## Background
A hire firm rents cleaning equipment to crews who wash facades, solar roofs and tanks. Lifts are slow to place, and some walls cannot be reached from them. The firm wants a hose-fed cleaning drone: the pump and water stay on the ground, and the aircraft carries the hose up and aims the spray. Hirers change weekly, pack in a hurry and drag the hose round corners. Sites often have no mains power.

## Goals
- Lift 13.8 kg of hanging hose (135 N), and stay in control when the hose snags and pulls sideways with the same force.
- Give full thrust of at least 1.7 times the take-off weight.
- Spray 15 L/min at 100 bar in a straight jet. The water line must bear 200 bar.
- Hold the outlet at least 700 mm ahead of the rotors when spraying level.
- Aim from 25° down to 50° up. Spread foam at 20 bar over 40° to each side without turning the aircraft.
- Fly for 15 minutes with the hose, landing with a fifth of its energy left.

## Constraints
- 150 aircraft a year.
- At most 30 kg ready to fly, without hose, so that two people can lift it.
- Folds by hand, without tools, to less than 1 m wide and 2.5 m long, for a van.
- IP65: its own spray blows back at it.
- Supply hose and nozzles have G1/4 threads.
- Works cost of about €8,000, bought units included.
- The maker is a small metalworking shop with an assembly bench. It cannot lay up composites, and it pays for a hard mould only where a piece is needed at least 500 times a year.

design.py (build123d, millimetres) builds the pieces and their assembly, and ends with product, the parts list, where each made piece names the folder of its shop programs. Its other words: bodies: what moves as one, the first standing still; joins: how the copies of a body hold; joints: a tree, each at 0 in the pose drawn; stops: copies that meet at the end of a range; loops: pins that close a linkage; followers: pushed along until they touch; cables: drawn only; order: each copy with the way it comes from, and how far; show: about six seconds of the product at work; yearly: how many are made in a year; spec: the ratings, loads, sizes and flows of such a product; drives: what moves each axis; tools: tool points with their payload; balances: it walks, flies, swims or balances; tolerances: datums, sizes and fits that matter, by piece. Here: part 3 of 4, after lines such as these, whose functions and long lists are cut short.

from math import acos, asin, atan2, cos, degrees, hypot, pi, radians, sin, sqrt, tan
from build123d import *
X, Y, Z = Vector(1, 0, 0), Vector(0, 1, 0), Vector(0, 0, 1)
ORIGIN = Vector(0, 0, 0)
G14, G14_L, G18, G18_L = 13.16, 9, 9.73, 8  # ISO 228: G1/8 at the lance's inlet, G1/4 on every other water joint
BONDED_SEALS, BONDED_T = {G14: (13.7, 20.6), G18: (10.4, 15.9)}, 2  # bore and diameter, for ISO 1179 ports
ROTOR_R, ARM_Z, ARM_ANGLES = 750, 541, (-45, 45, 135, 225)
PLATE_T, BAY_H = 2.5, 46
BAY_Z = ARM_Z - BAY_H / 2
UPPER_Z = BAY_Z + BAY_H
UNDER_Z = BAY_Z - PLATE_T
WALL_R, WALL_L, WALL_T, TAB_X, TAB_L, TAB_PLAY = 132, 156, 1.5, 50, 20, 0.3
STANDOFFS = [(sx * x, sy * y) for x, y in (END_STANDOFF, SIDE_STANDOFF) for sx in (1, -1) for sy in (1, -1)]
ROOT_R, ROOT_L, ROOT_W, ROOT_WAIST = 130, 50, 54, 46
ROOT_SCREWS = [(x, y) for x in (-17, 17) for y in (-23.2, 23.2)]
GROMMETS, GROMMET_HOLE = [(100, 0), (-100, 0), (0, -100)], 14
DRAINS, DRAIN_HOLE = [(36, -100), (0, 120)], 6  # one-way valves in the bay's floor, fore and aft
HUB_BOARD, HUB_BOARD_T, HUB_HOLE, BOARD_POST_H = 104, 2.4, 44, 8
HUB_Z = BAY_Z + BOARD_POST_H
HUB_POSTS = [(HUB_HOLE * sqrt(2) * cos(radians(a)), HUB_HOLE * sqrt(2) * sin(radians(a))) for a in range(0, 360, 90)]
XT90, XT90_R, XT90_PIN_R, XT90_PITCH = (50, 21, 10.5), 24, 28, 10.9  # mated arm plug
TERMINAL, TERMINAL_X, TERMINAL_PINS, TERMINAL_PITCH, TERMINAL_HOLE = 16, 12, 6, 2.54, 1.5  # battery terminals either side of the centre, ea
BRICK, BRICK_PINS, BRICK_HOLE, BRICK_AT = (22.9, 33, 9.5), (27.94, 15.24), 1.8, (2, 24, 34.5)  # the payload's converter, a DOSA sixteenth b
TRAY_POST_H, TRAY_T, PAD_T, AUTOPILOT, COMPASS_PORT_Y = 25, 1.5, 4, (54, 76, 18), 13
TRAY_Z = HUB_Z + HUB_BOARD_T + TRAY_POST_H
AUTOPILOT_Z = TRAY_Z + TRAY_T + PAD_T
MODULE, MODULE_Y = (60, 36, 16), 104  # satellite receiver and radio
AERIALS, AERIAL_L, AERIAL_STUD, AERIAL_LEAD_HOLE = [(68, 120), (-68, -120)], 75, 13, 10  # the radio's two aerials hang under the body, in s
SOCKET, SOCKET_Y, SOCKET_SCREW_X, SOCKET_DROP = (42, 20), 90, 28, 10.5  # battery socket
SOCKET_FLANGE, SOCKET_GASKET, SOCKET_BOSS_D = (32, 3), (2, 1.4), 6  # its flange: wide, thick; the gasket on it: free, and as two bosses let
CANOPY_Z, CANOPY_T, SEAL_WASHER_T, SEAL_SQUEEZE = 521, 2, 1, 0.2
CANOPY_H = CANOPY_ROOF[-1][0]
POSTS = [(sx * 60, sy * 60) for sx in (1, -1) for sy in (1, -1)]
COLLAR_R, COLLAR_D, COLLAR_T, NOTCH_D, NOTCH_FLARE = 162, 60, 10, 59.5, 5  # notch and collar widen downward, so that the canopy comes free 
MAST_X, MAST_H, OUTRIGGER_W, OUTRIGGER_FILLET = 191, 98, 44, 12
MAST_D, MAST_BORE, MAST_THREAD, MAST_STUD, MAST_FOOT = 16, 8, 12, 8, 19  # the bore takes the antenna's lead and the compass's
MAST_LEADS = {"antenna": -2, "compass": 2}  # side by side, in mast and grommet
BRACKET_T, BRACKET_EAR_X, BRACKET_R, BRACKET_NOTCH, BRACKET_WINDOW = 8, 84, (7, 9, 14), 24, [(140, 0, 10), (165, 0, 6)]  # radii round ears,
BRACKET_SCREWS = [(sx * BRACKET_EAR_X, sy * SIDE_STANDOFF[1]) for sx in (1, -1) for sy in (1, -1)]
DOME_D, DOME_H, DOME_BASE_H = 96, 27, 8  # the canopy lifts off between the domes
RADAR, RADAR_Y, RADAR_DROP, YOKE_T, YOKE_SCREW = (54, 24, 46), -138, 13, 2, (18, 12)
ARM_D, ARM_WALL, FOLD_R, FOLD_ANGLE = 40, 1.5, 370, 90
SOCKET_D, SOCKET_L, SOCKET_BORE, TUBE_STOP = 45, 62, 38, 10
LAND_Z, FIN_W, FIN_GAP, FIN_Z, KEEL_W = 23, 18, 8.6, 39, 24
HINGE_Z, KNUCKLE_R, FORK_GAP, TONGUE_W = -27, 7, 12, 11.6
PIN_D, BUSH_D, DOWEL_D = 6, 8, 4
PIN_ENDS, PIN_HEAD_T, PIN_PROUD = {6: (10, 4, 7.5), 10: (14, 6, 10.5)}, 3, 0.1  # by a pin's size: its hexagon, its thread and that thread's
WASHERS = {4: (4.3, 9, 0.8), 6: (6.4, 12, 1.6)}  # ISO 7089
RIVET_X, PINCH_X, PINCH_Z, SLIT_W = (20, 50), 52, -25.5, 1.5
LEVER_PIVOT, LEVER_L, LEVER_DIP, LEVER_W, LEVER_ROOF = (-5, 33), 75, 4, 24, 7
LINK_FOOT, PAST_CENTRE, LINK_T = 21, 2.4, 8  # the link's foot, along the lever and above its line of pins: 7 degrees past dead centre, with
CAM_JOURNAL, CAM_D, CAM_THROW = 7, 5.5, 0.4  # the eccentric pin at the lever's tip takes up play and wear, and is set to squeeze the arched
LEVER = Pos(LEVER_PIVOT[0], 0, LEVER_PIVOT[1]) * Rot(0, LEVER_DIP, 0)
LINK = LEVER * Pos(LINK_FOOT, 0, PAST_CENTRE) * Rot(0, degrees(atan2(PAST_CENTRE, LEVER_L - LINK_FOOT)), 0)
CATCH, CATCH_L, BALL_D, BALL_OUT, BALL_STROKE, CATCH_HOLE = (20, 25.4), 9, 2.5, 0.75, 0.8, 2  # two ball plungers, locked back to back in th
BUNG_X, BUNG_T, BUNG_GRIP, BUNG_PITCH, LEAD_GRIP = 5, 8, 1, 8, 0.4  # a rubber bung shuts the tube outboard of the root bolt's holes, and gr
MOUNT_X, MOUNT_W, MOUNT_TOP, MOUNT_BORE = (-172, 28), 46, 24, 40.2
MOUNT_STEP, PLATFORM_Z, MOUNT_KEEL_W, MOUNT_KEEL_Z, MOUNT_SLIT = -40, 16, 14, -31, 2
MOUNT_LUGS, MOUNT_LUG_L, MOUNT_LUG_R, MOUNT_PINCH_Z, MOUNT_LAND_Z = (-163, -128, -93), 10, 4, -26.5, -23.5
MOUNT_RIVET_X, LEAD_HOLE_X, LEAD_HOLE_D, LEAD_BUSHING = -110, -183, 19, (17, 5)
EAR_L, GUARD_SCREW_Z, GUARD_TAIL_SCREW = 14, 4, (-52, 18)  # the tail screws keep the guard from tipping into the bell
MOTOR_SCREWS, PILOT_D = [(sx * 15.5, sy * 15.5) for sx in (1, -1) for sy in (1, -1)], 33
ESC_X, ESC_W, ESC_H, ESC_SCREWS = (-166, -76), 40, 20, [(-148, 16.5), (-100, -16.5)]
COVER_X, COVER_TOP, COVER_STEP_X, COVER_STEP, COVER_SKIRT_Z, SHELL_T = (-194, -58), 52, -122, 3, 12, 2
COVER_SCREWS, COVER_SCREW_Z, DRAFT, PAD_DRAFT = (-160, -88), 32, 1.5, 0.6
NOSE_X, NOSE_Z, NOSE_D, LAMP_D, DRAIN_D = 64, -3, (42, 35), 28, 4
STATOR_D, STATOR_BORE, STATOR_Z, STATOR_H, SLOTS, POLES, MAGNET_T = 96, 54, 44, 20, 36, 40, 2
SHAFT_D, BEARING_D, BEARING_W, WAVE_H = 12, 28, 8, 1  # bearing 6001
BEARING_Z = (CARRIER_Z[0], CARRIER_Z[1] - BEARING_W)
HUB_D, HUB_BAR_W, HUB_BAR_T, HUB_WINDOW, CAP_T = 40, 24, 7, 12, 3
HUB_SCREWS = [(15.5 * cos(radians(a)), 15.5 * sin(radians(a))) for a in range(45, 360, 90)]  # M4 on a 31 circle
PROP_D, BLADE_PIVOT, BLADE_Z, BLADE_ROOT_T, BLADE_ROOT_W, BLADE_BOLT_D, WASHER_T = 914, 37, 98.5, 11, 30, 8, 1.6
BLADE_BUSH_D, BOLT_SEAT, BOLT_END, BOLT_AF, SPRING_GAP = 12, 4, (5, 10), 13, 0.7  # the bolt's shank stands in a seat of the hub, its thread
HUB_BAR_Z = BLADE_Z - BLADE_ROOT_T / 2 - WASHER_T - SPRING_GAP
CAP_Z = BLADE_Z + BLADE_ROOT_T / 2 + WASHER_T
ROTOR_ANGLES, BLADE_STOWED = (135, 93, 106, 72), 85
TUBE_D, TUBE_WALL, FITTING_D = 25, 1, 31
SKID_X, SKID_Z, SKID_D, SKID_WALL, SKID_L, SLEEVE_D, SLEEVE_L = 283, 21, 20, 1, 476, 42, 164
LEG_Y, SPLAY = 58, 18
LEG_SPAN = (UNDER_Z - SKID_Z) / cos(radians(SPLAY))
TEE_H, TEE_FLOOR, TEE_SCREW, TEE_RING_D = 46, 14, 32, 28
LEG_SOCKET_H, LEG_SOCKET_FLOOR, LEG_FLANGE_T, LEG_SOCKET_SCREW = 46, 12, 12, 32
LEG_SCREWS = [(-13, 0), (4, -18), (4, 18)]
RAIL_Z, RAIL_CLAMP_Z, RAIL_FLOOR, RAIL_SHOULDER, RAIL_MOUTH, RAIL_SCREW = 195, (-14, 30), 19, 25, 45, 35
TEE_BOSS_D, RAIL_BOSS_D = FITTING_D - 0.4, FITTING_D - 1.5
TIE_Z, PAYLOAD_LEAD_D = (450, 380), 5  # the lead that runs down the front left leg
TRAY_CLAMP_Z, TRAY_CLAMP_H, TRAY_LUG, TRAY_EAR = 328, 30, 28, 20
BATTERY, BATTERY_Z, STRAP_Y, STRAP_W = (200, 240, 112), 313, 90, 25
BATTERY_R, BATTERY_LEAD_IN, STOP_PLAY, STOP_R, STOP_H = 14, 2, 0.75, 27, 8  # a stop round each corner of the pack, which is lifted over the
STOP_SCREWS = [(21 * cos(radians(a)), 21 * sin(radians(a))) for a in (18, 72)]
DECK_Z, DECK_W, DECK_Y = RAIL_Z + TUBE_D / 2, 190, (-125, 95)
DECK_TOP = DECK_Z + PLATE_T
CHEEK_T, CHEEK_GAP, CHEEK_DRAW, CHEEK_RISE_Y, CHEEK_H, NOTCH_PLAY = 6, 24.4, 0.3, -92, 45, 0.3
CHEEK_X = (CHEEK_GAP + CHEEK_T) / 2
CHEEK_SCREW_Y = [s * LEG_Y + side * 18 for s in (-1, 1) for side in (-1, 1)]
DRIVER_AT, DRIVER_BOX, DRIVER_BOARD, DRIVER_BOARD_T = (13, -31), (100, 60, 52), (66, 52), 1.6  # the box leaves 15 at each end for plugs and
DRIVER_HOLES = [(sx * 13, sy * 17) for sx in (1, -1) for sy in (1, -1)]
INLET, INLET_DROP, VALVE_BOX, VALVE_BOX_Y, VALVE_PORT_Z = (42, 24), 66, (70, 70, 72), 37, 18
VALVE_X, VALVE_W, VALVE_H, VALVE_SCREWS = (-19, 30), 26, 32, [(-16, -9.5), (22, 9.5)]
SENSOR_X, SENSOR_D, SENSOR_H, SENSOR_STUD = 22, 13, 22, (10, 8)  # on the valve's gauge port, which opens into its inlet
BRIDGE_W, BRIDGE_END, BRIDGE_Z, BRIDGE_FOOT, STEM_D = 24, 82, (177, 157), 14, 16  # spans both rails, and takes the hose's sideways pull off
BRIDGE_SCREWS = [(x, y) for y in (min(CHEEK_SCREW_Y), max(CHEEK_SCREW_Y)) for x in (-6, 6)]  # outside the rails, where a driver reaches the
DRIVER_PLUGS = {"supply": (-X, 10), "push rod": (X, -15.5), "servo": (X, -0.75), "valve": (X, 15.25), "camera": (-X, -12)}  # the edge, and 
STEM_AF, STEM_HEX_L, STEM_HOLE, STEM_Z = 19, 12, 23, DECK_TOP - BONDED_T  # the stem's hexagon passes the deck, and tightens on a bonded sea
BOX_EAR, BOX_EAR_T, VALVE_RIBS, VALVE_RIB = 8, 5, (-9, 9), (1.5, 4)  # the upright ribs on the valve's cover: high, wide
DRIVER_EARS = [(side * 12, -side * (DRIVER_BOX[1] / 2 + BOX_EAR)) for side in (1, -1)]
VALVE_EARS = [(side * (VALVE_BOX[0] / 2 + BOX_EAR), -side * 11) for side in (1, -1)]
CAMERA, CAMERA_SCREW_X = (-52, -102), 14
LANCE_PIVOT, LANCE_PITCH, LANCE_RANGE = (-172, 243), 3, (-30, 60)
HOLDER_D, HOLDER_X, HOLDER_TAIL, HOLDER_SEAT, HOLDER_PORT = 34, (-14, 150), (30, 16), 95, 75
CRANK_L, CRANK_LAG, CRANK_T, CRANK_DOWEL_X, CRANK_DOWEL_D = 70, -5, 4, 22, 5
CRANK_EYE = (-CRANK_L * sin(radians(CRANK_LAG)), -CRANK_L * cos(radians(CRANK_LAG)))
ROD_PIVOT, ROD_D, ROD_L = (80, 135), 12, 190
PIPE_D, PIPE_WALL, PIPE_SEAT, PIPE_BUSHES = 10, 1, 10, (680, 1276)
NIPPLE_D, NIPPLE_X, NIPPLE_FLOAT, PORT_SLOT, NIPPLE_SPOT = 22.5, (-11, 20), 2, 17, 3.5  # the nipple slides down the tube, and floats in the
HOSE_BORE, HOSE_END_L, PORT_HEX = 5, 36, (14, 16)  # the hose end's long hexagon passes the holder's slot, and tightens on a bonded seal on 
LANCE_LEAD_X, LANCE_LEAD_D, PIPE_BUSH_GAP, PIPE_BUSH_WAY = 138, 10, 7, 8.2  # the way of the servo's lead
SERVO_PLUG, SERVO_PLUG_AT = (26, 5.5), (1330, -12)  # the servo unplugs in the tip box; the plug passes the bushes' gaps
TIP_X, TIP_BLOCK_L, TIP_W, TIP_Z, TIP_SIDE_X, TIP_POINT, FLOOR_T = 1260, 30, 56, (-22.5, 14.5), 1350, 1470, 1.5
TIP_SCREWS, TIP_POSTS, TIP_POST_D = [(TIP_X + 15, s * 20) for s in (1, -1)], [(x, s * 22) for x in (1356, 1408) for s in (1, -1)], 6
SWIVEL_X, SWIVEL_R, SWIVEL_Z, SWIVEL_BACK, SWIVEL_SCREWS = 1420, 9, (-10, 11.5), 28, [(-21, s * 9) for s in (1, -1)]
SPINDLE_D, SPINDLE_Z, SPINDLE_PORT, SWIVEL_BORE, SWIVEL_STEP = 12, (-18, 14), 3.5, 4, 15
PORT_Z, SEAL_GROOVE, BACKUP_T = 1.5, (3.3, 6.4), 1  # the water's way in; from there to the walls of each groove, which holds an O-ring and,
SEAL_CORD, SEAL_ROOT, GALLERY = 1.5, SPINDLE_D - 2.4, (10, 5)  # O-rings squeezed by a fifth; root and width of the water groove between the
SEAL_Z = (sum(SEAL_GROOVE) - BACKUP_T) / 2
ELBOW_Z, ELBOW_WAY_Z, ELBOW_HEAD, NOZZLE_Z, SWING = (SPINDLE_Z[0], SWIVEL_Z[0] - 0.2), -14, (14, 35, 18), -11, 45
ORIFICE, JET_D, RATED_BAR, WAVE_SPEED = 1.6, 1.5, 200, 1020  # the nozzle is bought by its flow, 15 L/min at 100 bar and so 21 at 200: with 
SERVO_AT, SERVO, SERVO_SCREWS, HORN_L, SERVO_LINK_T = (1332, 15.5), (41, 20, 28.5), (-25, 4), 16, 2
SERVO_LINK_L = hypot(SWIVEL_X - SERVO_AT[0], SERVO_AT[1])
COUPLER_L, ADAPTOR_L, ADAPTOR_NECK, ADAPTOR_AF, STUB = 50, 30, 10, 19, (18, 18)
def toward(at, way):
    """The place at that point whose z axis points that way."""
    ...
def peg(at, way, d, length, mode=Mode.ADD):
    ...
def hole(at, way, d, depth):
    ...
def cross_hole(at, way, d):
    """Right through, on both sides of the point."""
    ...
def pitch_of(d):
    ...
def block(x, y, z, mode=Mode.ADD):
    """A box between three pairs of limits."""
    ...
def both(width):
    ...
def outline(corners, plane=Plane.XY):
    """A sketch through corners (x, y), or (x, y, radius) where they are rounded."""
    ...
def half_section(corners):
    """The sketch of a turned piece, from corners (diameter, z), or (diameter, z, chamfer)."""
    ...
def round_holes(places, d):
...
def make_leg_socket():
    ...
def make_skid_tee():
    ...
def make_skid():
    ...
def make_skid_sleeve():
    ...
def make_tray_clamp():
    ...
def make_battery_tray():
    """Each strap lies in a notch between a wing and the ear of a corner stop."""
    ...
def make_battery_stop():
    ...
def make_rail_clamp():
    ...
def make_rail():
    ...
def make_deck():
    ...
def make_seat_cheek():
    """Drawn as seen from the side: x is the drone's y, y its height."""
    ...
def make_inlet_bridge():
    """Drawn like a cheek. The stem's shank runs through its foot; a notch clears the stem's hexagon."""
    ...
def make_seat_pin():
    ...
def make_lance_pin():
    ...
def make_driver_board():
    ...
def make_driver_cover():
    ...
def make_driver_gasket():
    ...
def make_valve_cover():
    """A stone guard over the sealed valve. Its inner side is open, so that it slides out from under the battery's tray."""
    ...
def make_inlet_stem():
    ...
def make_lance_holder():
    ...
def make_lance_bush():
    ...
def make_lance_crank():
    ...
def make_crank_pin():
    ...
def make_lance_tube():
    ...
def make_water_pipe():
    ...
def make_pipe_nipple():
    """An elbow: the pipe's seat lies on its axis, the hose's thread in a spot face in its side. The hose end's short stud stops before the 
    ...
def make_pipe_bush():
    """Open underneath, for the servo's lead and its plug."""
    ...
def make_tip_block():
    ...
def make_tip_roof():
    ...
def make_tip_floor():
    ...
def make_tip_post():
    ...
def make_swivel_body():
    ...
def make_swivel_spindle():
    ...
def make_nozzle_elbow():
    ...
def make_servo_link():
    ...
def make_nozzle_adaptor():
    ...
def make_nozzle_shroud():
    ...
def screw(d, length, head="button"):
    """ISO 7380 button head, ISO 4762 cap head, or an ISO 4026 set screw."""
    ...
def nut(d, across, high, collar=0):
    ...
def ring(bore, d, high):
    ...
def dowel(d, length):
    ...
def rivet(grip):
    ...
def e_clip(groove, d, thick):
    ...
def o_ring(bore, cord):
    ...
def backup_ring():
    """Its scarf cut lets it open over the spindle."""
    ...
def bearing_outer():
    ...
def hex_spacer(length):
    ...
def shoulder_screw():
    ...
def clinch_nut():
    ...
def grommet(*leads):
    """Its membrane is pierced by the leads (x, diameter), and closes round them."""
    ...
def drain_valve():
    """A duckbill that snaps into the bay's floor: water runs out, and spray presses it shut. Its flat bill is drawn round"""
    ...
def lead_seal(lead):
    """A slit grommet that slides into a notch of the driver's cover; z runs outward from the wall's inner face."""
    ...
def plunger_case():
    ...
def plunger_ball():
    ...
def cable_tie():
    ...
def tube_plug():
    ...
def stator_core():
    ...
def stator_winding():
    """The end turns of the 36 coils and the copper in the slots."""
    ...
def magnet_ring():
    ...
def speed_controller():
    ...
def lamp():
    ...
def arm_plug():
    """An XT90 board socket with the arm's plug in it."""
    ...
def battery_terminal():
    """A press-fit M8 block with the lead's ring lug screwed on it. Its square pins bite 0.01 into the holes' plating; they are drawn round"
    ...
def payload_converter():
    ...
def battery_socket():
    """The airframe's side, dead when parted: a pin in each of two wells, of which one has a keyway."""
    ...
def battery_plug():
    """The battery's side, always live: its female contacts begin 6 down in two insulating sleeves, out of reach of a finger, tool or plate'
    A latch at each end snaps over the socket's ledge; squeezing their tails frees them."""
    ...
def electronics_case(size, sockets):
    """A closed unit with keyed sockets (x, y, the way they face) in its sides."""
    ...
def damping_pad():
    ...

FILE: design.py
def antenna_base():
    with BuildPart() as part:
        revolve(half_section([(MAST_THREAD, 0), (30, 0), (DOME_D - 8, DOME_BASE_H - 4), (DOME_D - 2, DOME_BASE_H), (MAST_THREAD, DOME_BASE_H)]))
    return part.part


def antenna_dome():
    with BuildPart() as part:
        with BuildSketch(Plane.XZ):
            Ellipse(DOME_D / 2, DOME_H)
            Rectangle(DOME_D, DOME_D, align=Align.MIN, mode=Mode.INTERSECT)
        revolve()
    return part.part


def aerial():
    with BuildPart() as part:
        revolve(half_section([(0, -AERIAL_L), (7, -AERIAL_L, 1.5), (9, -18), (14, -14), (14, 0), (8, 0), (8, AERIAL_STUD, 0.8), (0, AERIAL_STUD)]))
    return part.part


def radar():
    with BuildPart() as part:
        block(both(RADAR[0]), both(RADAR[1]), (6 - RADAR[2], 6))
        fillet(part.edges().filter_by(Axis.Y), 3)
        block(both(RADAR[0] - 8), (-RADAR[1] / 2 - 1.5, 0), (10 - RADAR[2], 0))
        peg((0, 0, -14), Y, 10, RADAR[1] / 2 + 8)
        for side in (1, -1):
            hole(X * side * RADAR[0] / 2, X * -side, 3, 8)
    return part.part


def battery():
    w, l, h = BATTERY
    with BuildPart() as part:
        with BuildSketch():
            RectangleRounded(w, l, BATTERY_R)
        extrude(amount=h)
        chamfer(part.edges().group_by(Axis.Z)[0], BATTERY_LEAD_IN)
        fillet(part.edges().group_by(Axis.Z)[-1], 4)
        with BuildSketch(Plane.XY.offset(4)), Locations((0, -l / 2)):  # battery management
            RectangleRounded(60, 32, 5)
        extrude(amount=h - 18)
        with BuildSketch(Plane.XY.offset(h - 14)), Locations((0, 2 - l / 2)):  # outlet of the lead
            RectangleRounded(46, 26, 6)
        extrude(amount=42)
        with Locations((0, 0, h / 2 - 2)):
            with GridLocations(124, l, 2, 2):
                Box(20, 8, h - 36, mode=Mode.SUBTRACT)
            with GridLocations(w, 26, 2, 5):
                Box(4, 14, h - 36, mode=Mode.SUBTRACT)
    return part.part


def battery_strap():
    w, low, high, t = BATTERY[0] / 2, -PLATE_T, BATTERY[2], 1.5
    with BuildPart() as part:
        extrude(outline([(-w - t, low - t, t), (w + t, low - t, t), (w + t, high + t, 4 + t), (-w - t, high + t, 4 + t)], Plane.XZ), STRAP_W / 2, both=True)
        extrude(outline([(-w, low), (w, low), (w, high, 4), (-w, high, 4)], Plane.XZ), STRAP_W, both=True, mode=Mode.SUBTRACT)
        block((w + t, w + t + 4), both(STRAP_W + 6), (high / 2 - 8, high / 2 + 10))  # buckle
    return part.part


def camera():
    with BuildPart() as part:
        block(both(46), (-24, 24), (-95, -42))
        fillet(part.edges(), 9)
        peg((0, -24, -68), -Y, 24, 5)
        hole((0, -29, -68), Y, 18, 1.5)
        peg(ORIGIN, -Z, 26, 46)
        block(both(2 * CAMERA_SCREW_X + 12), both(30), (-10, 0))
        for side in (1, -1):
            hole(X * side * CAMERA_SCREW_X, -Z, 3, 8)
    return part.part


def push_rod_case():
    with BuildPart() as part:
        extrude(outline([(-9, -11, 8), (38, -11, 2), (38, 35, 10), (10, 35, 10), (-9, 9, 8)], Plane.XZ), KEEL_W / 2, both=True)
        peg((38, 0, 22.5), X, 23, 58)
        peg(X * 38, X, 18, 162)
        hole(X * 20, X, ROD_D + 0.1, 180)
        cross_hole(ORIGIN, Y, PIN_D + 0.05)
    return part.part


def push_rod():
    with BuildPart() as part:
        peg(ORIGIN, -X, ROD_D, ROD_L)
        peg(Y * (0.2 - HOLDER_TAIL[1] / 2), Y, 14, HOLDER_TAIL[1] - 0.4)
        cross_hole(ORIGIN, Y, PIN_D + 0.05)
    return part.part


def servo_case():
    with BuildPart() as part:
        block((10 - SERVO[0], 10), both(SERVO[1]), (TIP_Z[1] - SERVO[2], TIP_Z[1]))
        fillet(part.edges().filter_by(Axis.Z), 2)
        hole(Z * (TIP_Z[1] - SERVO[2]), Z, 6.05, 8)
        for x in SERVO_SCREWS:
            hole((x, 0, TIP_Z[1]), -Z, 3, 8)
    return part.part


def servo_horn():
    with BuildPart() as part:
        with BuildSketch(Plane.XY.offset(ELBOW_Z[0])):
            Circle(6)
            SlotCenterPoint((0, -HORN_L / 2), (0, -HORN_L), 8)
            round_holes([(0, -HORN_L)], 3)
        extrude(amount=3.5)
        peg(Z * ELBOW_Z[0], Z, 6, 12)
    return part.part

def servo_plug():
    length, size = SERVO_PLUG
    with BuildPart() as part:
        block((0, length), both(size), (-size, 0))
        chamfer(part.edges().filter_by(Axis.X), 1)
    return part.part


def solenoid_valve():
    with BuildPart() as part:
        block(VALVE_X, both(VALVE_W), (0, VALVE_H))
        peg(Z * VALVE_H, Z, 28, 32)
        block((-8, 8), (12, 20), (42, 54))
        hole(ORIGIN, Z, G14, G14_L + 1.5)
        hole((VALVE_X[0], 0, VALVE_PORT_Z), X, G14, G14_L + 1)
        hole(ORIGIN, Z, 5, VALVE_PORT_Z + 2.5)
        hole(Z * VALVE_PORT_Z, -X, 5, -VALVE_X[0])
        hole((SENSOR_X, 0, VALVE_H), -Z, SENSOR_STUD[0], SENSOR_STUD[1] + 1.5)
        for x, y in VALVE_SCREWS:
            hole((x, y, 0), Z, 3, 7)
    return part.part


def pressure_sensor():
    d, length = SENSOR_STUD
    with BuildPart() as part:
        revolve(half_section([(0, -length), (d, -length, 0.6), (d, 0), (SENSOR_D, 0), (SENSOR_D, SENSOR_H, 1), (0, SENSOR_H)]))
        hexagon(SENSOR_D, 0, 6)
    return part.part


def hose_end(length, d=G14, nose=G14_L, flats=(16, 6), ferrule=14):
    """A crimped hose fitting with a male pipe thread."""
    with BuildPart() as part:
        revolve(half_section([(HOSE_BORE, -nose), (d, -nose, 0.7), (d, 0), (ferrule, 0), (ferrule, length, 1), (HOSE_BORE, length)]))
        hexagon(flats[0], 0, flats[1])
        hole(Z * -nose, Z, HOSE_BORE, length + nose)
    return part.part


def inlet_coupling():
    with BuildPart() as part:
        revolve(half_section([(G14, 0), (17, 0), (17, 8), (20, 8, 1), (20, 24, 1), (17, 24), (17, 34), (G14, 34), (G14, 33 - G14_L), (6, 33 - G14_L), (6, G14_L + 1), (G14, G14_L + 1)]))
    return part.part


def nozzle_coupler():
    with BuildPart() as part:
        revolve(half_section([(6, -G14_L), (G14, -G14_L, 0.9), (G14, 0), (18, 0), (18, 12), (25, 12, 1.5), (25, 20), (23, 22), (23, 32), (25, 34), (25, 42, 1.5), (18, 42), (18, COUPLER_L),
                              (G14, COUPLER_L), (G14, COUPLER_L - G14_L - 1), (6, COUPLER_L - G14_L - 1)]))
    return part.part


def jet_nozzle():
    """Its R1/4 taper seals in the adaptor's thread, with sealant; it is drawn parallel"""
    with BuildPart() as part:
        hexagon(14, 0, 10)
        peg(ORIGIN, -Z, G14, G14_L)
        revolve(half_section([(0, -G14_L), (6, -G14_L), (6, 3), (ORIFICE, 7), (ORIFICE, 10), (0, 10)]), mode=Mode.SUBTRACT)
    return part.part


# ---- Places
ARMS = [Pos(0, 0, ARM_Z) * Rot(0, 0, angle) for angle in ARM_ANGLES]  # front right, rear right, rear left, front left
ROOTS = [arm * Pos(ROOT_R, 0) for arm in ARMS]
FOLDS = [arm * Pos(FOLD_R, 0) for arm in ARMS]
DRIVES = [arm * Pos(ROTOR_R, 0) for arm in ARMS]
ROTORS = [drive * Rot(0, 0, turn - angle) for drive, turn, angle in zip(DRIVES, ROTOR_ANGLES, ARM_ANGLES)]
BLADES = [rotor * Rot(0, 0, turn) * Pos(BLADE_PIVOT, 0, BLADE_Z) for rotor in ROTORS for turn in (0, 180)]
CW_BLADES, CCW_BLADES = BLADES[0:2] + BLADES[4:6], BLADES[2:4] + BLADES[6:8]
PLUMB = Rot(0, SPLAY, 0)  # upright, as seen from a leg
LEGS = [Rot(0, 0, turn) * Pos(SKID_X, y, SKID_Z) * Rot(0, -SPLAY, 0) for turn in (0, 180) for y in both(2 * LEG_Y)]
up_leg = lambda z: (z - SKID_Z) / cos(radians(SPLAY))
LEG_TOPS = [leg * Pos(0, 0, LEG_SPAN) * PLUMB for leg in LEGS]
LEG_HOLES, LEG_FITTINGS = (TEE_SCREW, up_leg(RAIL_Z), LEG_SPAN - LEG_SOCKET_SCREW), (TEE_BOSS_D, FITTING_D, FITTING_D)
SKIDS = [Pos(x, 0, SKID_Z) * Rot(0, 0, 90) for x in (SKID_X, -SKID_X)]
SKID_ENDS = [skid * Rot(0, 0, turn) * Pos(SKID_L / 2, 0) for skid in SKIDS for turn in (0, 180)]
SOCKET_HOLES = [(side * SOCKET_SCREW_X, SOCKET_Y) for side in (1, -1)]
YOKE_HOLES = [(side * YOKE_SCREW[0], RADAR_Y + YOKE_SCREW[1]) for side in (1, -1)]
CHEEK_HOLES = [(x, y) for x in (CHEEK_X, -CHEEK_X) for y in CHEEK_SCREW_Y]
BRIDGE_HOLES = [(INLET[0] + x, y) for x, y in BRIDGE_SCREWS]
VALVE_HOLES = [(INLET[0] + x, INLET[1] + y) for x, y in VALVE_SCREWS]
STOPS = [Pos(sx * (BATTERY[0] / 2 - BATTERY_R), sy * (BATTERY[1] / 2 - BATTERY_R), BATTERY_Z) * Rot(0, 0, 90 * k) for k, (sx, sy) in enumerate(((1, 1), (-1, 1), (-1, -1), (1, -1)))]
CAMERA_HOLES = [(CAMERA[0] + side * CAMERA_SCREW_X, CAMERA[1]) for side in (1, -1)]
DRIVER_POSTS = [(DRIVER_AT[0] + x, DRIVER_AT[1] + y) for x, y in DRIVER_HOLES]
DRIVER_COVER, VALVE_COVER = Pos(*DRIVER_AT, DECK_TOP), Pos(INLET[0], VALVE_BOX_Y, DECK_TOP)
BOX_HOLES = [(at.position.X + x, at.position.Y + y) for at, ears in ((DRIVER_COVER, DRIVER_EARS), (VALVE_COVER, VALVE_EARS)) for x, y in ears]
ROOF_HOLES = TIP_SCREWS + TIP_POSTS + [(SWIVEL_X + x, y) for x, y in SWIVEL_SCREWS] + [(SERVO_AT[0] + x, SERVO_AT[1]) for x in SERVO_SCREWS]


def lance_at(pitch):
    return Pos(0, *LANCE_PIVOT) * Rot(0, 0, -90) * Rot(0, -pitch, 0)


def rod_reach(pitch):
    """From the push rod's rear eye to the crank's, with the lance at that pitch."""
    return (lance_at(pitch) * Pos(CRANK_EYE[0], 0, CRANK_EYE[1])).position - Vector(0, *ROD_PIVOT)


LANCE = lance_at(LANCE_PITCH)
ROD_CASE = Location(Plane((0, *ROD_PIVOT), x_dir=rod_reach(LANCE_PITCH), z_dir=rod_reach(LANCE_PITCH).cross(X)))
ROD_EYE = ROD_CASE * Pos(rod_reach(LANCE_PITCH).length, 0)
SWIVEL, SERVO_SHAFT = LANCE * Pos(SWIVEL_X, 0), LANCE * Pos(*SERVO_AT)
SERVO_LINK = SERVO_SHAFT * Pos(0, -HORN_L, ELBOW_Z[0] - 0.2 - SERVO_LINK_T) * Rot(0, 0, -degrees(atan2(SERVO_AT[1], SWIVEL_X - SERVO_AT[0])))
NOZZLE = SWIVEL * toward((ELBOW_HEAD[1], 0, NOZZLE_Z), X)
INLET_END = toward((*INLET, STEM_Z - INLET_DROP), -Z)
LANCE_PORT = LANCE * toward((HOLDER_PORT, NIPPLE_SPOT - NIPPLE_D / 2 - BONDED_T, 0), -Y)
LATCH_AXIS = LEVER * Pos(LEVER_L, 0, CAM_THROW)
FLAT_TO_SIDE = Rot(90, 0, 0)  # stands a flat piece up in the xz plane, its thickness toward -y
CATCHES = [fold * toward((CATCH[0], side * FIN_W / 2, CATCH[1]), Y * side) for fold in FOLDS for side in (1, -1)]
NOTCHES = {name: DRIVER_COVER * Location(Plane(edge * (DRIVER_BOX[0] / 2 - SHELL_T) + Y * along, x_dir=Z.cross(edge), z_dir=edge)) for name, (edge, along) in DRIVER_PLUGS.items()}
FRONT_LEADS = (2.8, 3), (-2.2, PAYLOAD_LEAD_D)  # radar and payload, in the front grommet
RIVET_GRIP, MOUNT_GRIP = 4.35, 4.85


def copies(piece, frames, places=(Location(),)):
    """The piece at every place in every frame."""
    return [frame * place * piece for frame in frames for place in places]


def beyond(grip, axis, thread=None):
    """Where a pivot pin's washer sits, on the far side of its fork; with the pin's thread, where its nut does."""
    return toward(axis * -(grip / 2 + PIN_PROUD + (WASHERS[thread][2] if thread else 0)), -axis)


def on_hub(quarter, x, y):
    """That place in that quarter of the hub board's top."""
    return Pos(0, 0, HUB_Z + HUB_BOARD_T) * Rot(0, 0, 45 + 90 * quarter) * Pos(x, y)


def screws_at(points, z, way=Z):
    return [toward((x, y, z), way) for x, y in points]


if __name__ == "__main__":
    m3x6, m3x8, m3x10, m4x10, m4x40, m4_nut = screw(3, 6), screw(3, 8), screw(3, 10), screw(4, 10), screw(4, 40), nut(4, 7, 3.2, 1.8)
    m4_washer, m8_nut, board_post = ring(*WASHERS[4]), nut(8, 13, 6.8, 2.4), hex_spacer(BOARD_POST_H)
    module = electronics_case(MODULE, [(x, MODULE[1] / 2, Y) for x in (-12, 12)] + [(side * MODULE[0] / 2, 0, X * side) for side in (1, -1)])
    autopilot = electronics_case(AUTOPILOT, [(sx * AUTOPILOT[0] / 2, y, X * sx) for sx in (1, -1) for y in (-26, 0, COMPASS_PORT_Y, 26)] + [(x, sy * AUTOPILOT[1] / 2, Y * sy) for sy in (1, -1) for x in (-12, 12)])
    masts = [Pos(side * MAST_X, 0, BAY_Z) for side in (1, -1)]
    rail_clamps = [leg * Pos(0, 0, up_leg(RAIL_Z)) for leg in LEGS]
    tray_clamps = [leg * Pos(0, 0, up_leg(TRAY_CLAMP_Z)) for leg in LEGS]
    seat_side = CHEEK_GAP / 2 + CHEEK_T
    assembly = Compound(children=[
        Pos(0, 0, UNDER_Z) * make_lower_plate(),  # Lower plate-1
        Pos(0, 0, UPPER_Z) * make_upper_plate(),  # Upper plate-1
        *copies(make_side_wall(), [Rot(0, 0, turn) for turn in range(0, 360, 90)], [Pos(0, WALL_T / 2 - WALL_R, ARM_Z) * FLAT_TO_SIDE]),  # Side wall
        *copies(make_standoff(), screws_at(STANDOFFS, BAY_Z)),  # Standoff
        *copies(m4x10, screws_at(STANDOFFS[:4], UNDER_Z, -Z) + screws_at(STANDOFFS, UPPER_Z + PLATE_T)),  # Standoff screw
        *copies(make_mast_bracket(), [Pos(0, 0, UNDER_Z - BRACKET_T) * Rot(0, 0, turn) for turn in (0, 180)]),  # Mast bracket
        *copies(screw(4, 18), screws_at(STANDOFFS[4:], UNDER_Z - BRACKET_T, -Z)),  # Bracket screw
        *copies(m4x10, screws_at(BRACKET_SCREWS, BAY_Z)),  # Bracket ear screw
        *copies(make_arm_root(), ROOTS),  # Arm root
        *copies(m4x10, ROOTS, screws_at(ROOT_SCREWS, -BAY_H / 2 - PLATE_T, -Z)),  # Lower root screw
        *copies(m4x10, ROOTS, screws_at(ROOT_SCREWS, BAY_H / 2 + PLATE_T)),  # Upper root screw
        *copies(screw(4, 55, "cap"), ROOTS, [toward(Y * ROOT_WAIST / 2, Y)]),  # Root bolt
        *copies(m4_nut, ROOTS, [toward(Y * -ROOT_WAIST / 2, -Y)]),  # Root nut
        *copies(grommet(*[(y, 3) for y in MAST_LEADS.values()]), [Pos(*at, UNDER_Z) * Rot(0, 0, 90) for at in GROMMETS[:2]]),  # Side grommet
        *copies(drain_valve(), screws_at(DRAINS, UNDER_Z)),  # Drain valve
        Pos(*GROMMETS[2], UNDER_Z) * grommet(*FRONT_LEADS),  # Front grommet-1
        *copies(clinch_nut(), screws_at(HUB_POSTS, UNDER_Z, -Z) + screws_at(SOCKET_HOLES + YOKE_HOLES, BAY_Z)),  # Bay clinch nut
        *copies(board_post, screws_at(HUB_POSTS, BAY_Z)),  # Hub post
        Pos(0, 0, HUB_Z) * Rot(0, 0, 45) * make_hub_board(),  # Hub board-1
        *copies(arm_plug(), ARMS, [Pos(XT90_R, 0, HUB_Z + HUB_BOARD_T - ARM_Z)]),  # Arm plug
        *copies(battery_terminal(), [Pos(side * TERMINAL_X, 0, HUB_Z + HUB_BOARD_T) for side in (1, -1)]),  # Battery terminal
        on_hub(*BRICK_AT) * payload_converter(),  # Payload converter-1
        *copies(hex_spacer(TRAY_POST_H), screws_at(HUB_POSTS, HUB_Z + HUB_BOARD_T)),  # Tray post
        Pos(0, 0, TRAY_Z) * make_controller_tray(),  # Controller tray-1
        *copies(m3x6, screws_at(HUB_POSTS, TRAY_Z + TRAY_T)),  # Tray post screw
        Pos(0, 0, TRAY_Z + TRAY_T) * damping_pad(),  # Damping pad-1
        Pos(0, 0, AUTOPILOT_Z) * autopilot,  # Flight controller-1
        Pos(0, -MODULE_Y, UPPER_Z + PLATE_T) * module,  # Satellite receiver-1
        Pos(0, MODULE_Y, UPPER_Z + PLATE_T) * Rot(0, 0, 180) * module,  # Radio-1
        *copies(aerial(), screws_at(AERIALS, UNDER_Z)),  # Radio aerial
        *copies(m8_nut, screws_at(AERIALS, BAY_Z)),  # Aerial nut
        *copies(ring(AERIAL_LEAD_HOLE - 1.5, AERIAL_LEAD_HOLE, PLATE_T + 3), screws_at(AERIALS, UPPER_Z - 1.5)),  # Aerial lead bushing
        Pos(0, SOCKET_Y, UNDER_Z - SOCKET_GASKET[0]) * make_socket_gasket(),  # Socket gasket-1
        Pos(0, SOCKET_Y, UNDER_Z) * battery_socket(),  # Battery socket-1
        *copies(m3x10, screws_at(SOCKET_HOLES, UNDER_Z - SOCKET_GASKET[1] - SOCKET_FLANGE[1], -Z)),  # Socket screw
        Pos(0, SOCKET_Y, UNDER_Z - SOCKET_DROP) * battery_plug(),  # Battery plug-1
        Pos(0, 0, BAY_Z) * make_canopy_gasket(),  # Canopy gasket-1
        *copies(make_arm_collar(), ARMS, [Location(Plane.YZ.offset(COLLAR_R))]),  # Arm collar
        *copies(make_canopy_post(), screws_at(POSTS, UPPER_Z + PLATE_T)),  # Canopy post
        *copies(m4x10, screws_at(POSTS, UPPER_Z, -Z)),  # Post screw
        Pos(0, 0, CANOPY_Z) * make_canopy(),  # Canopy-1
        *copies(ring(4.2, 9, SEAL_WASHER_T), screws_at(POSTS, CANOPY_Z + CANOPY_H)),  # Canopy washer
        *copies(m4x10, screws_at(POSTS, CANOPY_Z + CANOPY_H + SEAL_WASHER_T - SEAL_SQUEEZE)),  # Canopy screw
        *copies(make_antenna_mast(), masts),  # Antenna mast
        *copies(nut(MAST_THREAD, 18, 6), masts, [toward(Z * (-PLATE_T - BRACKET_T), -Z)]),  # Mast nut
        *copies(antenna_base(), masts, [Pos(0, 0, MAST_H)]),  # Antenna base
        *copies(antenna_dome(), masts, [Pos(0, 0, MAST_H + DOME_BASE_H)]),  # Antenna dome
        Pos(0, RADAR_Y, UNDER_Z) * make_radar_yoke(),  # Radar yoke-1
        *copies(m3x6, screws_at(YOKE_HOLES, UNDER_Z - YOKE_T, -Z)),  # Yoke screw
        Pos(0, RADAR_Y, UNDER_Z - RADAR_DROP) * radar(),  # Radar-1
        *copies(m3x8, [toward((side * (RADAR[0] / 2 + YOKE_T), RADAR_Y, UNDER_Z - RADAR_DROP), X * side) for side in (1, -1)]),  # Radar screw

        *copies(make_inner_tube(), FOLDS),  # Inner tube
        *copies(make_arm_bung(), ROOTS, [Location(Plane.YZ.offset(BUNG_X))]),  # Arm bung
        *copies(make_inner_socket(), FOLDS),  # Inner socket
        *copies(make_outer_socket(), FOLDS),  # Outer socket
        *copies(make_outer_tube(), FOLDS),  # Outer tube
        *copies(rivet(RIVET_GRIP), FOLDS, [toward((end * x, side * SOCKET_D / 2, 0), Y * side) for end in (-1, 1) for side in (1, -1) for x in RIVET_X]),  # Socket rivet
        *copies(screw(4, 22), FOLDS, [toward((end * PINCH_X, KEEL_W / 2, PINCH_Z), Y) for end in (-1, 1)]),  # Socket pinch screw
        *copies(make_hinge_bush(), FOLDS, [toward((0, -TONGUE_W / 2, HINGE_Z), Y)]),  # Hinge bush
        *copies(make_hinge_pin(), FOLDS, [toward((0, KEEL_W / 2, HINGE_Z), Y)]),  # Hinge pin
        *copies(m4_washer, FOLDS, [Pos(0, 0, HINGE_Z) * beyond(KEEL_W, Y)]),  # Hinge washer
        *copies(m4_nut, FOLDS, [Pos(0, 0, HINGE_Z) * beyond(KEEL_W, Y, 4)]),  # Hinge nut
        *copies(make_latch_lever(), FOLDS, [LEVER]),  # Latch lever
        *copies(make_latch_link(), FOLDS, [LINK * Pos(0, LINK_T / 2) * FLAT_TO_SIDE]),  # Latch link
        *copies(dowel(DOWEL_D, LEVER_W), FOLDS, [LEVER * toward(Y * -LEVER_W / 2, Y)]),  # Lever dowel
        *copies(make_latch_pin(), FOLDS, [LATCH_AXIS * Location(Plane(Y * (LEVER_W / 2 + PIN_PROUD), x_dir=-Z, z_dir=Y))]),  # Latch pin
        *copies(m4_nut, FOLDS, [LATCH_AXIS * toward(Y * -LEVER_W / 2, -Y)]),  # Latch nut
        *copies(dowel(DOWEL_D, FIN_W), FOLDS, [LINK * toward(Y * -FIN_W / 2, Y)]),  # Link dowel
        *copies(plunger_case(), CATCHES),  # Catch
        *copies(plunger_ball(), CATCHES),  # Catch ball
        *copies(ring(LEAD_BUSHING[0], LEAD_HOLE_D, LEAD_BUSHING[1]), DRIVES, [Pos(LEAD_HOLE_X, 0, ARM_D / 2 - LEAD_BUSHING[1])]),  # Arm lead bushing

        *copies(make_motor_mount(), DRIVES),  # Motor mount
        *copies(screw(4, 14, "cap"), DRIVES, [toward((x, MOUNT_KEEL_W / 2, MOUNT_PINCH_Z), Y) for x in MOUNT_LUGS]),  # Mount pinch screw
        *copies(rivet(MOUNT_GRIP), DRIVES, [toward((MOUNT_RIVET_X, MOUNT_W / 2, 0), Y)]),  # Mount rivet
        *copies(speed_controller(), DRIVES),  # Speed controller
        *copies(m3x10, DRIVES, screws_at(ESC_SCREWS, MOUNT_TOP + 5)),  # Controller screw
        *copies(make_controller_cover(), DRIVES),  # Controller cover
        *copies(m3x8, DRIVES, [toward((x, side * cover_half(COVER_SCREW_Z - 2), COVER_SCREW_Z), Y * side) for side in (1, -1) for x in COVER_SCREWS]),  # Cover screw
        *copies(make_motor_guard(), DRIVES),  # Motor guard
        *copies(m3x6, DRIVES, [toward((0, side * guard_half(GUARD_SCREW_Z + 2), GUARD_SCREW_Z), Y * side) for side in (1, -1)]),  # Guard screw
        *copies(m3x8, DRIVES, [toward((GUARD_TAIL_SCREW[0], side * guard_half(GUARD_TAIL_SCREW[1] + 2), GUARD_TAIL_SCREW[1]), Y * side) for side in (1, -1)]),  # Guard tail screw
        *copies(lamp(), DRIVES, [toward((NOSE_X, 0, NOSE_Z), X)]),  # Lamp
        *copies(make_stator_carrier(), DRIVES),  # Stator carrier
        *copies(screw(4, 16, "cap"), DRIVES, screws_at(MOTOR_SCREWS, PLATFORM_Z, -Z)),  # Motor screw
        *copies(stator_core(), DRIVES, [Pos(0, 0, STATOR_Z)]),  # Stator core
        *copies(stator_winding(), DRIVES, [Pos(0, 0, STATOR_Z)]),  # Stator winding
        *copies(bearing_outer(), DRIVES, [Pos(0, 0, z) for z in BEARING_Z]),  # Bearing outer ring
        *copies(ring(SHAFT_D, 17.1, BEARING_W), DRIVES, [Pos(0, 0, z) for z in BEARING_Z]),  # Bearing inner ring
        *copies(ring(22, BEARING_D - 0.5, WAVE_H), DRIVES, [Pos(0, 0, BEARING_Z[1] - WAVE_H)]),  # Wave washer
        *copies(make_motor_shaft(), ROTORS),  # Motor shaft
        *copies(e_clip(9, 18.5, 1.1), DRIVES, [Pos(0, 0, BEARING_Z[0] - 1.1)]),  # Shaft clip
        *copies(make_bell_spacer(), ROTORS),  # Bell spacer
        *copies(make_bell(), ROTORS),  # Bell
        *copies(make_flux_ring(), ROTORS),  # Flux ring
        *copies(magnet_ring(), ROTORS, [Pos(0, 0, STATOR_Z)]),  # Magnets
        *copies(make_propeller_hub(), ROTORS),  # Propeller hub
        *copies(make_hub_cap(), ROTORS, [Pos(0, 0, CAP_Z)]),  # Hub cap
        *copies(screw(4, 35), ROTORS, screws_at(HUB_SCREWS, CAP_Z + CAP_T)),  # Hub screw
        *copies(make_blade_cw(), CW_BLADES),  # Blade CW
        *copies(make_blade_ccw(), CCW_BLADES),  # Blade CCW
        *copies(make_blade_bush(), BLADES),  # Blade bush
        *copies(ring(8.4, 16, 0.5), BLADES, [Pos(0, 0, HUB_BAR_Z - BLADE_Z)]),  # Blade spring
        *copies(ring(8.4, 16, WASHER_T), BLADES, [Pos(0, 0, z - BLADE_Z) for z in (HUB_BAR_Z + SPRING_GAP, CAP_Z - WASHER_T)]),  # Blade washer
        *copies(make_blade_bolt(), BLADES, [Pos(0, 0, CAP_Z + CAP_T - BLADE_Z)]),  # Blade bolt
        *copies(nut(5, 8, 4.7, 1.5), BLADES, [toward(Z * (HUB_BAR_Z - HUB_BAR_T - BLADE_Z), -Z)]),  # Blade nut

        *copies(make_leg_socket(), LEGS, [Pos(0, 0, LEG_SPAN)]),  # Leg socket
        *copies(m4x10, LEG_TOPS, screws_at(LEG_SCREWS, PLATE_T)),  # Leg socket screw
        *copies(make_leg(), LEGS),  # Leg
        *copies(m4x40, LEGS, [toward((0, d / 2, z), Y) for d, z in zip(LEG_FITTINGS, LEG_HOLES)]),  # Leg screw
        *copies(m4_nut, LEGS, [toward((0, -d / 2, z), -Y) for d, z in zip(LEG_FITTINGS, LEG_HOLES)]),  # Leg nut
        *copies(cable_tie(), LEGS[3:], [Pos(0, 0, up_leg(z)) for z in TIE_Z]),  # Cable tie
        *copies(make_skid_tee(), LEGS),  # Skid tee
        *copies(screw(4, 4, "set"), LEGS, [toward(Z * (-SKID_D / 2 - 4), -Z)]),  # Tee set screw
        *copies(make_skid(), SKIDS),  # Skid
        *copies(make_skid_sleeve(), SKID_ENDS, [Pos(-SLEEVE_L, 0)]),  # Skid sleeve
        *copies(tube_plug(), SKID_ENDS, [toward(ORIGIN, X)]),  # Skid plug
        *copies(make_tray_clamp(), tray_clamps),  # Tray clamp
        *copies(screw(4, 16), tray_clamps, [toward((TRAY_EAR, 8, 0), Y)]),  # Tray pinch screw
        Pos(0, 0, BATTERY_Z - PLATE_T) * make_battery_tray(),  # Battery tray-1
        *copies(screw(5, 10), tray_clamps, [PLUMB * toward((-TRAY_LUG, 0, BATTERY_Z - PLATE_T - TRAY_CLAMP_Z), -Z)]),  # Tray screw
        *copies(make_battery_stop(), STOPS),  # Battery stop
        *copies(m4x10, STOPS, screws_at(STOP_SCREWS, -PLATE_T, -Z)),  # Stop screw
        Pos(0, 0, BATTERY_Z) * battery(),  # Battery-1
        *copies(battery_strap(), [Pos(0, y, BATTERY_Z) for y in both(2 * STRAP_Y)]),  # Battery strap
        *copies(make_rail_clamp(), rail_clamps),  # Rail clamp
        *copies(make_rail(), [Pos(0, y, RAIL_Z) for y in both(2 * LEG_Y)]),  # Rail
        *copies(screw(4, 35), rail_clamps, [PLUMB * toward((-RAIL_SCREW, RAIL_BOSS_D / 2, 0), Y)]),  # Rail screw
        *copies(m4_nut, rail_clamps, [PLUMB * toward((-RAIL_SCREW, -RAIL_BOSS_D / 2, 0), -Y)]),  # Rail nut

        Pos(0, 0, DECK_Z) * make_deck(),  # Deck-1
        *copies(make_seat_cheek(), [Location(Plane.YZ.offset(x - CHEEK_T / 2)) for x in (CHEEK_X, -CHEEK_X)]),  # Seat cheek
        *copies(m3x10, screws_at(CHEEK_HOLES, DECK_TOP)),  # Cheek screw
        *copies(clinch_nut(), screws_at(DRIVER_POSTS + BOX_HOLES, DECK_Z, -Z)),  # Deck clinch nut
        *copies(board_post, screws_at(DRIVER_POSTS, DECK_TOP)),  # Driver post
        Pos(*DRIVER_AT, DECK_TOP + BOARD_POST_H) * make_driver_board(),  # Driver board-1
        *copies(m3x6, screws_at(DRIVER_POSTS, DECK_TOP + BOARD_POST_H + DRIVER_BOARD_T)),  # Driver screw
        DRIVER_COVER * make_driver_gasket(),  # Driver gasket-1
        *copies(lead_seal(PAYLOAD_LEAD_D), [NOTCHES["supply"], NOTCHES["push rod"], NOTCHES["valve"]]),  # Large lead seal
        *copies(lead_seal(3), [NOTCHES["servo"], NOTCHES["camera"]]),  # Small lead seal

        DRIVER_COVER * make_driver_cover(),  # Driver cover-1
        VALVE_COVER * make_valve_cover(),  # Valve cover-1
        *copies(m3x10, screws_at(BOX_HOLES, DECK_TOP + BOX_EAR_T)),  # Box screw
        Pos(*CAMERA, DECK_Z) * camera(),  # Camera-1
        *copies(m3x8, screws_at(CAMERA_HOLES, DECK_TOP)),  # Camera screw
        Pos(*INLET, DECK_TOP) * solenoid_valve(),  # Valve-1
        *copies(m3x8, screws_at(VALVE_HOLES, DECK_Z, -Z)),  # Valve screw
        Pos(INLET[0] + SENSOR_X, INLET[1], DECK_TOP + VALVE_H) * pressure_sensor(),  # Pressure sensor-1
        Pos(*INLET, STEM_Z) * ring(*BONDED_SEALS[G14], BONDED_T),  # Stem seal-1
        Pos(*INLET, STEM_Z) * make_inlet_stem(),  # Inlet stem-1
        Location(Plane.YZ.offset(INLET[0] - BRIDGE_W / 2)) * make_inlet_bridge(),  # Inlet bridge-1
        *copies(m3x10, screws_at(BRIDGE_HOLES, DECK_TOP)),  # Bridge screw
        INLET_END * inlet_coupling(),  # Inlet coupling-1
        INLET_END * Pos(0, 0, 34) * hose_end(36),  # Supply hose end-1
        INLET_END * Pos(0, 0, 70) * ring(11, 13.5, 26),  # Bend guard-1
        toward((INLET[0] + VALVE_X[0], INLET[1], DECK_TOP + VALVE_PORT_Z), -X) * hose_end(26),  # Loop hose end-1
        LANCE_PORT * Pos(0, 0, -BONDED_T) * ring(*BONDED_SEALS[G18], BONDED_T),  # Port seal-1
        LANCE_PORT * hose_end(HOSE_END_L, G18, G18_L, PORT_HEX, PORT_HEX[0] - 1),  # Lance hose end-1

        LANCE * make_lance_holder(),  # Lance holder-1
        *copies(make_lance_crank(), [LANCE * Pos(0, y) * FLAT_TO_SIDE for y in (HOLDER_TAIL[1] / 2 + CRANK_T, -HOLDER_TAIL[1] / 2)]),  # Lance crank
        LANCE * toward((CRANK_DOWEL_X, -KEEL_W / 2, 0), Y) * dowel(CRANK_DOWEL_D, KEEL_W),  # Crank dowel-1
        LANCE * toward(Y * -KEEL_W / 2, Y) * make_lance_bush(),  # Lance bush-1
        toward((seat_side, *LANCE_PIVOT), X) * make_lance_pin(),  # Lance pin-1
        Pos(0, *LANCE_PIVOT) * beyond(2 * seat_side, X) * ring(*WASHERS[6]),  # Lance washer-1
        Pos(0, *LANCE_PIVOT) * beyond(2 * seat_side, X, 6) * nut(6, 10, 5.2, 1.8),  # Lance nut-1
        toward((seat_side, *ROD_PIVOT), X) * make_seat_pin(),  # Seat pin-1
        Pos(0, *ROD_PIVOT) * beyond(2 * seat_side, X) * m4_washer,  # Seat washer-1
        Pos(0, *ROD_PIVOT) * beyond(2 * seat_side, X, 4) * m4_nut,  # Seat nut-1
        ROD_CASE * push_rod_case(),  # Push rod case-1
        ROD_EYE * push_rod(),  # Push rod-1
        ROD_EYE * toward(Y * KEEL_W / 2, Y) * make_crank_pin(),  # Crank pin-1
        ROD_EYE * beyond(KEEL_W, Y) * m4_washer,  # Crank washer-1
        ROD_EYE * beyond(KEEL_W, Y, 4) * m4_nut,  # Crank nut-1
        LANCE * make_lance_tube(),  # Lance tube-1
        LANCE * Pos(LANCE_LEAD_X, 0, -HOLDER_D / 2) * ring(LANCE_LEAD_D - 1.5, LANCE_LEAD_D, (HOLDER_D - TUBE_D) / 2 + TUBE_WALL),  # Lance lead bushing-1
        LANCE * Location(Plane(X * HOLDER_PORT, x_dir=-Z, z_dir=X)) * make_pipe_nipple(),  # Pipe nipple-1
        LANCE * make_water_pipe(),  # Water pipe-1
        *copies(make_pipe_bush(), [LANCE * Location(Plane.YZ.offset(x)) for x in PIPE_BUSHES]),  # Pipe bush
        LANCE * Pos(TIP_X, 0) * make_tip_block(),  # Tip block-1
        LANCE * Pos(0, 0, TIP_Z[1]) * make_tip_roof(),  # Tip roof-1
        LANCE * Pos(0, 0, TIP_Z[0]) * make_tip_floor(),  # Tip floor-1
        *copies(make_tip_post(), [LANCE], screws_at(TIP_POSTS, TIP_Z[0])),  # Tip post
        *copies(m3x8, [LANCE], screws_at(ROOF_HOLES, TIP_Z[1] + PLATE_T)),  # Roof screw
        *copies(m3x8, [LANCE], screws_at(TIP_SCREWS + TIP_POSTS, TIP_Z[0] - FLOOR_T, -Z)),  # Floor screw
        SWIVEL * make_swivel_body(),  # Swivel body-1
        SWIVEL * make_swivel_spindle(),  # Swivel spindle-1
        *copies(o_ring(9.5, SEAL_CORD), [SWIVEL], [Pos(0, 0, PORT_Z + z) for z in both(2 * SEAL_Z)]),  # Swivel seal
        *copies(backup_ring(), [SWIVEL], [toward(Z * (PORT_Z + side * SEAL_GROOVE[1]), Z * -side) for side in (-1, 1)]),  # Back-up ring
        SWIVEL * Pos(0, 0, SPINDLE_Z[1]) * screw(5, 5, "set"),  # Spindle plug-1
        SWIVEL * Pos(0, 0, SWIVEL_Z[1] + 0.07) * Rot(0, 0, 180) * e_clip(9, 18.5, 1.1),  # Spindle clip-1
        SWIVEL * make_nozzle_elbow(),  # Nozzle elbow-1
        SERVO_SHAFT * servo_case(),  # Servo-1
        SERVO_SHAFT * servo_horn(),  # Servo horn-1
        LANCE * Pos(*SERVO_PLUG_AT, TIP_Z[1]) * servo_plug(),  # Servo plug-1
        SERVO_LINK * make_servo_link(),  # Servo link-1
        *copies(shoulder_screw(), [SERVO_LINK], [toward((x, 0, -0.2), -Z) for x in (0, SERVO_LINK_L)]),  # Link screw
        NOZZLE * nozzle_coupler(),  # Nozzle coupler-1
        NOZZLE * Pos(0, 0, COUPLER_L) * make_nozzle_adaptor(),  # Nozzle adaptor-1
        NOZZLE * Pos(0, 0, COUPLER_L + ADAPTOR_L + STUB[1]) * jet_nozzle(),  # Nozzle-1
        NOZZLE * Pos(0, 0, COUPLER_L + ADAPTOR_L) * make_nozzle_shroud(),  # Nozzle shroud-1
    ])


# ---- The product
def point(frame, *xyz):
    return [round(v, 3) for v in (frame * Pos(*xyz)).position]


def way(frame, direction):
    return [round(v, 5) for v in (frame * Pos(direction)).position - frame.position]


def nth(name, index=0, count=1):
    """The copies of a piece that belong to the index-th arm, leg or side, which has count of them."""
    return [f"{name}-{index * count + k + 1}" for k in range(count)]


def every(name, count):
    return nth(name, 0, count)


def blade(index):
    return f"Blade {'CCW' if index // 2 % 2 else 'CW'}-{index // 4 * 2 + index % 2 + 1}"


def made(material, finish, *names, **more):
    return {name: {"folder": name.lower().replace(" ", "_"), "material": material, "finish": finish, **more} for name in names}


def standard(size, *names, finish="stainless steel"):
    return {name: {"bought": size, "finish": finish} for name in names}


def unit(what, finish, material, grams, *threads):
    return {"bought": what, "finish": finish, "material": material, "grams": grams, **({"threads": list(threads)} if threads else {})}


def thread(d, start, direction, length, male=False):
    return {"male": male, "d": d, "pitch": pitch_of(d), "from": list(Vector(start)), "to": list(Vector(start) + direction * length)}


def stud(d, start, direction, length):
    return thread(d, start, direction, length, male=True)


ALLOY, STRONG_ALLOY, STAINLESS = "aluminium 6061-T6", "aluminium 7075-T6", "stainless steel 303"
ANODISED, BLACK, ORANGE = "#202024 anodised aluminium", "black plastic", "#f2400f plastic"
STATOR, ANTENNA = "wound stator 96 x 20, 36 slots, 110 rpm/V, 14S", "satellite antenna 100 mm, L1/L2, with compass 5 V 0.2 W, hollow M12 x 1 mount, MMCX and keyed 4-pole sockets, IP67"
PUSH_ROD, SERVO_UNIT = "linear actuator 12 V 24 W, 750 N, 100 mm stroke, self-locking, with potentiometer, IP66", "waterproof servo 12 V 8 W, 3 N m, with slip clutch, and a fourth wire that gives its output shaft's angle as 0.5 to 4.5 V"
HOSE_END, PLUNGER = "hose fitting G1/4, crimped, swivelling, 40 MPa", "spring ball plunger M4 x 9, stainless, 8.5 to 14 N"
ESC_SIDE = cover_half(COVER_SCREW_Z + 3) - SHELL_T

pieces = {
    **made(ALLOY, ANODISED, "Lower plate", "Upper plate", "Side wall", "Controller tray", "Battery tray", "Deck", "Inner tube", "Outer tube", "Leg", "Skid", "Rail", "Lance tube", "Tip roof"),
    **made(ALLOY, ANODISED, "Standoff", "Canopy post", "Arm root", "Motor mount", "Stator carrier", "Bell", "Leg socket", "Skid tee",
           "Tray clamp", "Rail clamp", "Lance crank", "Tip block", "Tip post", "Servo link", "Inner socket", "Outer socket", "Battery stop", "Inlet bridge", "Mast bracket"),
    **made(STRONG_ALLOY, ANODISED, "Latch lever", "Latch link", "Propeller hub", "Hub cap", "Antenna mast", "Seat cheek"),
    **made("aluminium 5052-H32", ANODISED, "Radar yoke", "Tip floor"),
    **made(ALLOY, "aluminium", "Lance holder", "Bell spacer"),
    **made(STAINLESS, "stainless steel", "Seat pin", "Lance pin", "Crank pin", "Latch pin", "Inlet stem", "Swivel spindle"),
    **made("stainless steel 316", "stainless steel", "Water pipe", "Pipe nipple"),
    **made("stainless steel 420", "stainless steel", "Motor shaft", "Blade bolt", "Hinge pin"),
    **made("mild steel S235", "nickel", "Flux ring"),
    **made("brass C360", "brass", "Nozzle elbow", "Nozzle adaptor"),
    **made("acetal (POM)", BLACK, "Nozzle shroud"),
    **made("phosphor bronze", "bronze", "Hinge bush", "Lance bush", "Blade bush", "Swivel body"),
    **made("ASA", "white plastic", "Canopy"),
    **made("PC", BLACK, "Controller cover"),
    **made("PC", ORANGE, "Motor guard"),
    **made("PBT-GF30", "#62666e plastic", "Blade CW", "Blade CCW"),
    **made("PA12", BLACK, "Driver cover", "Valve cover", "Pipe bush"),
    **made("foam", "#2c2c2e rubber", "Canopy gasket", "Driver gasket", "Socket gasket", "Skid sleeve"),
    **made("rubber EPDM", "black rubber", "Arm collar", "Arm bung"),
    **made("FR4", "green plastic", "Hub board", "Driver board"),  # varnished on both sides against damp, with their contacts masked
    **standard("ISO7380 M3x6", "Tray post screw", "Yoke screw", "Guard screw", "Driver screw"),
    **standard("ISO7380 M3x8", "Guard tail screw", "Radar screw", "Cover screw", "Camera screw", "Valve screw", "Roof screw", "Floor screw"),
    **standard("ISO7380 M3x10", "Socket screw", "Controller screw", "Cheek screw", "Bridge screw", "Box screw"),
    **standard("ISO7380 M4x10", "Standoff screw", "Lower root screw", "Upper root screw", "Post screw", "Canopy screw", "Leg socket screw", "Stop screw", "Bracket ear screw"),
    **standard("ISO7380 M4x16", "Tray pinch screw"),
    **standard("ISO7380 M4x18", "Bracket screw"),
    **standard("ISO7380 M4x22", "Socket pinch screw"),
    **standard("ISO7380 M4x40", "Leg screw"),
    **standard("ISO7380 M4x35", "Hub screw", "Rail screw"),
    **standard("ISO7380 M5x10", "Tray screw"),
    **standard("ISO4762 M4x14", "Mount pinch screw"),
    **standard("ISO4762 M4x16", "Motor screw"),
    **standard("ISO4762 M4x55", "Root bolt"),
    **standard("ISO4026 M4x4", "Tee set screw"),
    **standard("ISO4026 M5x5", "Spindle plug"),
    **standard("ISO10511 M4", "Root nut", "Leg nut", "Rail nut", "Hinge nut", "Latch nut", "Seat nut", "Crank nut"),
    **standard("ISO7040 M5", "Blade nut"),
    **standard("ISO7040 M6", "Lance nut"),
    **standard("ISO7040 M8", "Aerial nut"),
    **standard("ISO4035 M12x1", "Mast nut"),
    **standard("ISO7089 M4", "Hinge washer", "Seat washer", "Crank washer"),
    **standard("ISO7089 M6", "Lance washer"),
    **standard("DIN137 M8", "Blade spring"),
    **standard("CLINCH M3", "Bay clinch nut", "Deck clinch nut"),
    **standard("ISO2338 4x24", "Lever dowel"),
    **standard("ISO2338 4x18", "Link dowel"),
    **standard("ISO2338 5x24", "Crank dowel"),
    **standard(f"RIVET 4x{RIVET_GRIP}", "Socket rivet"),
    **standard(f"RIVET 4x{MOUNT_GRIP}", "Mount rivet"),
    **standard("DIN6799 9", "Shaft clip", "Spindle clip"),
    **standard("BEARING 6001", "Bearing outer ring", "Bearing inner ring"),
    **standard("NYLON M8", "Blade washer", finish="white plastic"),
    **standard("ORING 9.5x1.5", "Swivel seal", finish="black rubber"),
    "Back-up ring": {**unit("back-up ring 9.6 x 12 x 1, scarf cut", "white plastic", "PTFE", 0.1), "flexible": True},
    "Wave washer": unit("wave spring washer 27.5 x 22, free height 2.5", "stainless steel", "stainless spring steel 301", 1),
    "Catch": unit(PLUNGER, "stainless steel", STAINLESS, 0.5, stud(4, ORIGIN, -Z, CATCH_L)),
    "Catch ball": unit(PLUNGER, "stainless steel", "stainless steel 420", 0.06),
    **{name: unit("membrane grommet for a 14 hole", "black rubber", "rubber EPDM", 1) for name in ("Side grommet", "Front grommet")},
    "Drain valve": unit("snap-in duckbill drain valve for a 6 hole", "black rubber", "rubber EPDM", 0.3),
    "Large lead seal": unit("slit notch grommet for a 5 lead", "black rubber", "rubber EPDM", 0.6),
    "Small lead seal": unit("slit notch grommet for a 3 lead", "black rubber", "rubber EPDM", 0.6),
    "Arm lead bushing": unit("rubber cable sleeve 17 x 19", "black rubber", "rubber EPDM", 0.4),
    **{name: unit("rubber cable sleeve 8.5 x 10", "black rubber", "rubber EPDM", 0.1) for name in ("Lance lead bushing", "Aerial lead bushing")},
    "Cable tie": {**unit("cable tie 4 x 150", BLACK, "PA6", 1), "flexible": True},
    "Canopy washer": unit("rubber sealing washer 4.2 x 9 x 1", "white rubber", "rubber EPDM", 0.1),
    "Skid plug": unit("ribbed tube plug 20", BLACK, "LDPE", 2),
    **{name: unit("hexagon spacer M3 x 8, male and female", "brass", "brass C360", 2, stud(3, ORIGIN, -Z, 4), thread(3, Z * BOARD_POST_H, -Z, 7)) for name in ("Hub post", "Driver post")},
    "Tray post": unit("hexagon spacer M3 x 25, male and female", "aluminium", ALLOY, 2, stud(3, ORIGIN, -Z, 6), thread(3, Z * TRAY_POST_H, -Z, 7)),
    "Link screw": unit("shoulder screw 4 x 2.4, M3", "stainless steel", STAINLESS, 1, stud(3, Z * -2.4, -Z, 3)),
    "Arm plug": unit("XT90PW connector pair, 45 A, 90 A peak, keyed", "yellow plastic", "PA6", 18),
    "Battery terminal": unit("press-fit power terminal M8, 16 x 16, 36 pins, 320 A, with ring lug", "nickel", "brass C360", 38),
    "Payload converter": unit("step-down converter, DOSA sixteenth brick, on with pin 2 low, 36 to 75 V in, 100 V surge, 12 V 8.3 A out, 92 % efficient, current limited", "#30343c paint", ALLOY, 25),
    "Battery socket": unit("anti-spark panel socket, shrouded 10 mm male pins, 200 A, 400 A peak, keyed, IP67", BLACK, "PA6", 70),
    "Battery plug": unit("anti-spark angled plug, touch-proof recessed 10 mm female contacts, 200 A, 400 A peak, keyed and latched, IP67", BLACK, "PA6", 55),
    "Battery": unit("lithium battery pack 14S 51.8 V 46 Ah 138 A, 300 A for 10 s, with fuse, protection board and thermistor", "#1c1a1e plastic", "ABS", 8380),  # a unit's material is that of its case
    "Battery strap": unit("hook-and-loop strap 25 x 750 with buckle", "black fabric", "fabric", 20),
    "Damping pad": unit("self-adhesive damping foam pad", "grey rubber", "foam", 2),
    "Flight controller": unit("flight controller 5 V 3 W with two protected supply inputs, gyroscopes, accelerometers, barometer and two ports for remote compasses", "#30343c paint", ALLOY, 110),
    "Satellite receiver": unit("RTK satellite receiver 5 V 1.5 W, two antennas", "#30343c paint", ALLOY, 45),
    "Radio": unit("radio and video link 12 V 4 W", "#30343c paint", ALLOY, 60),
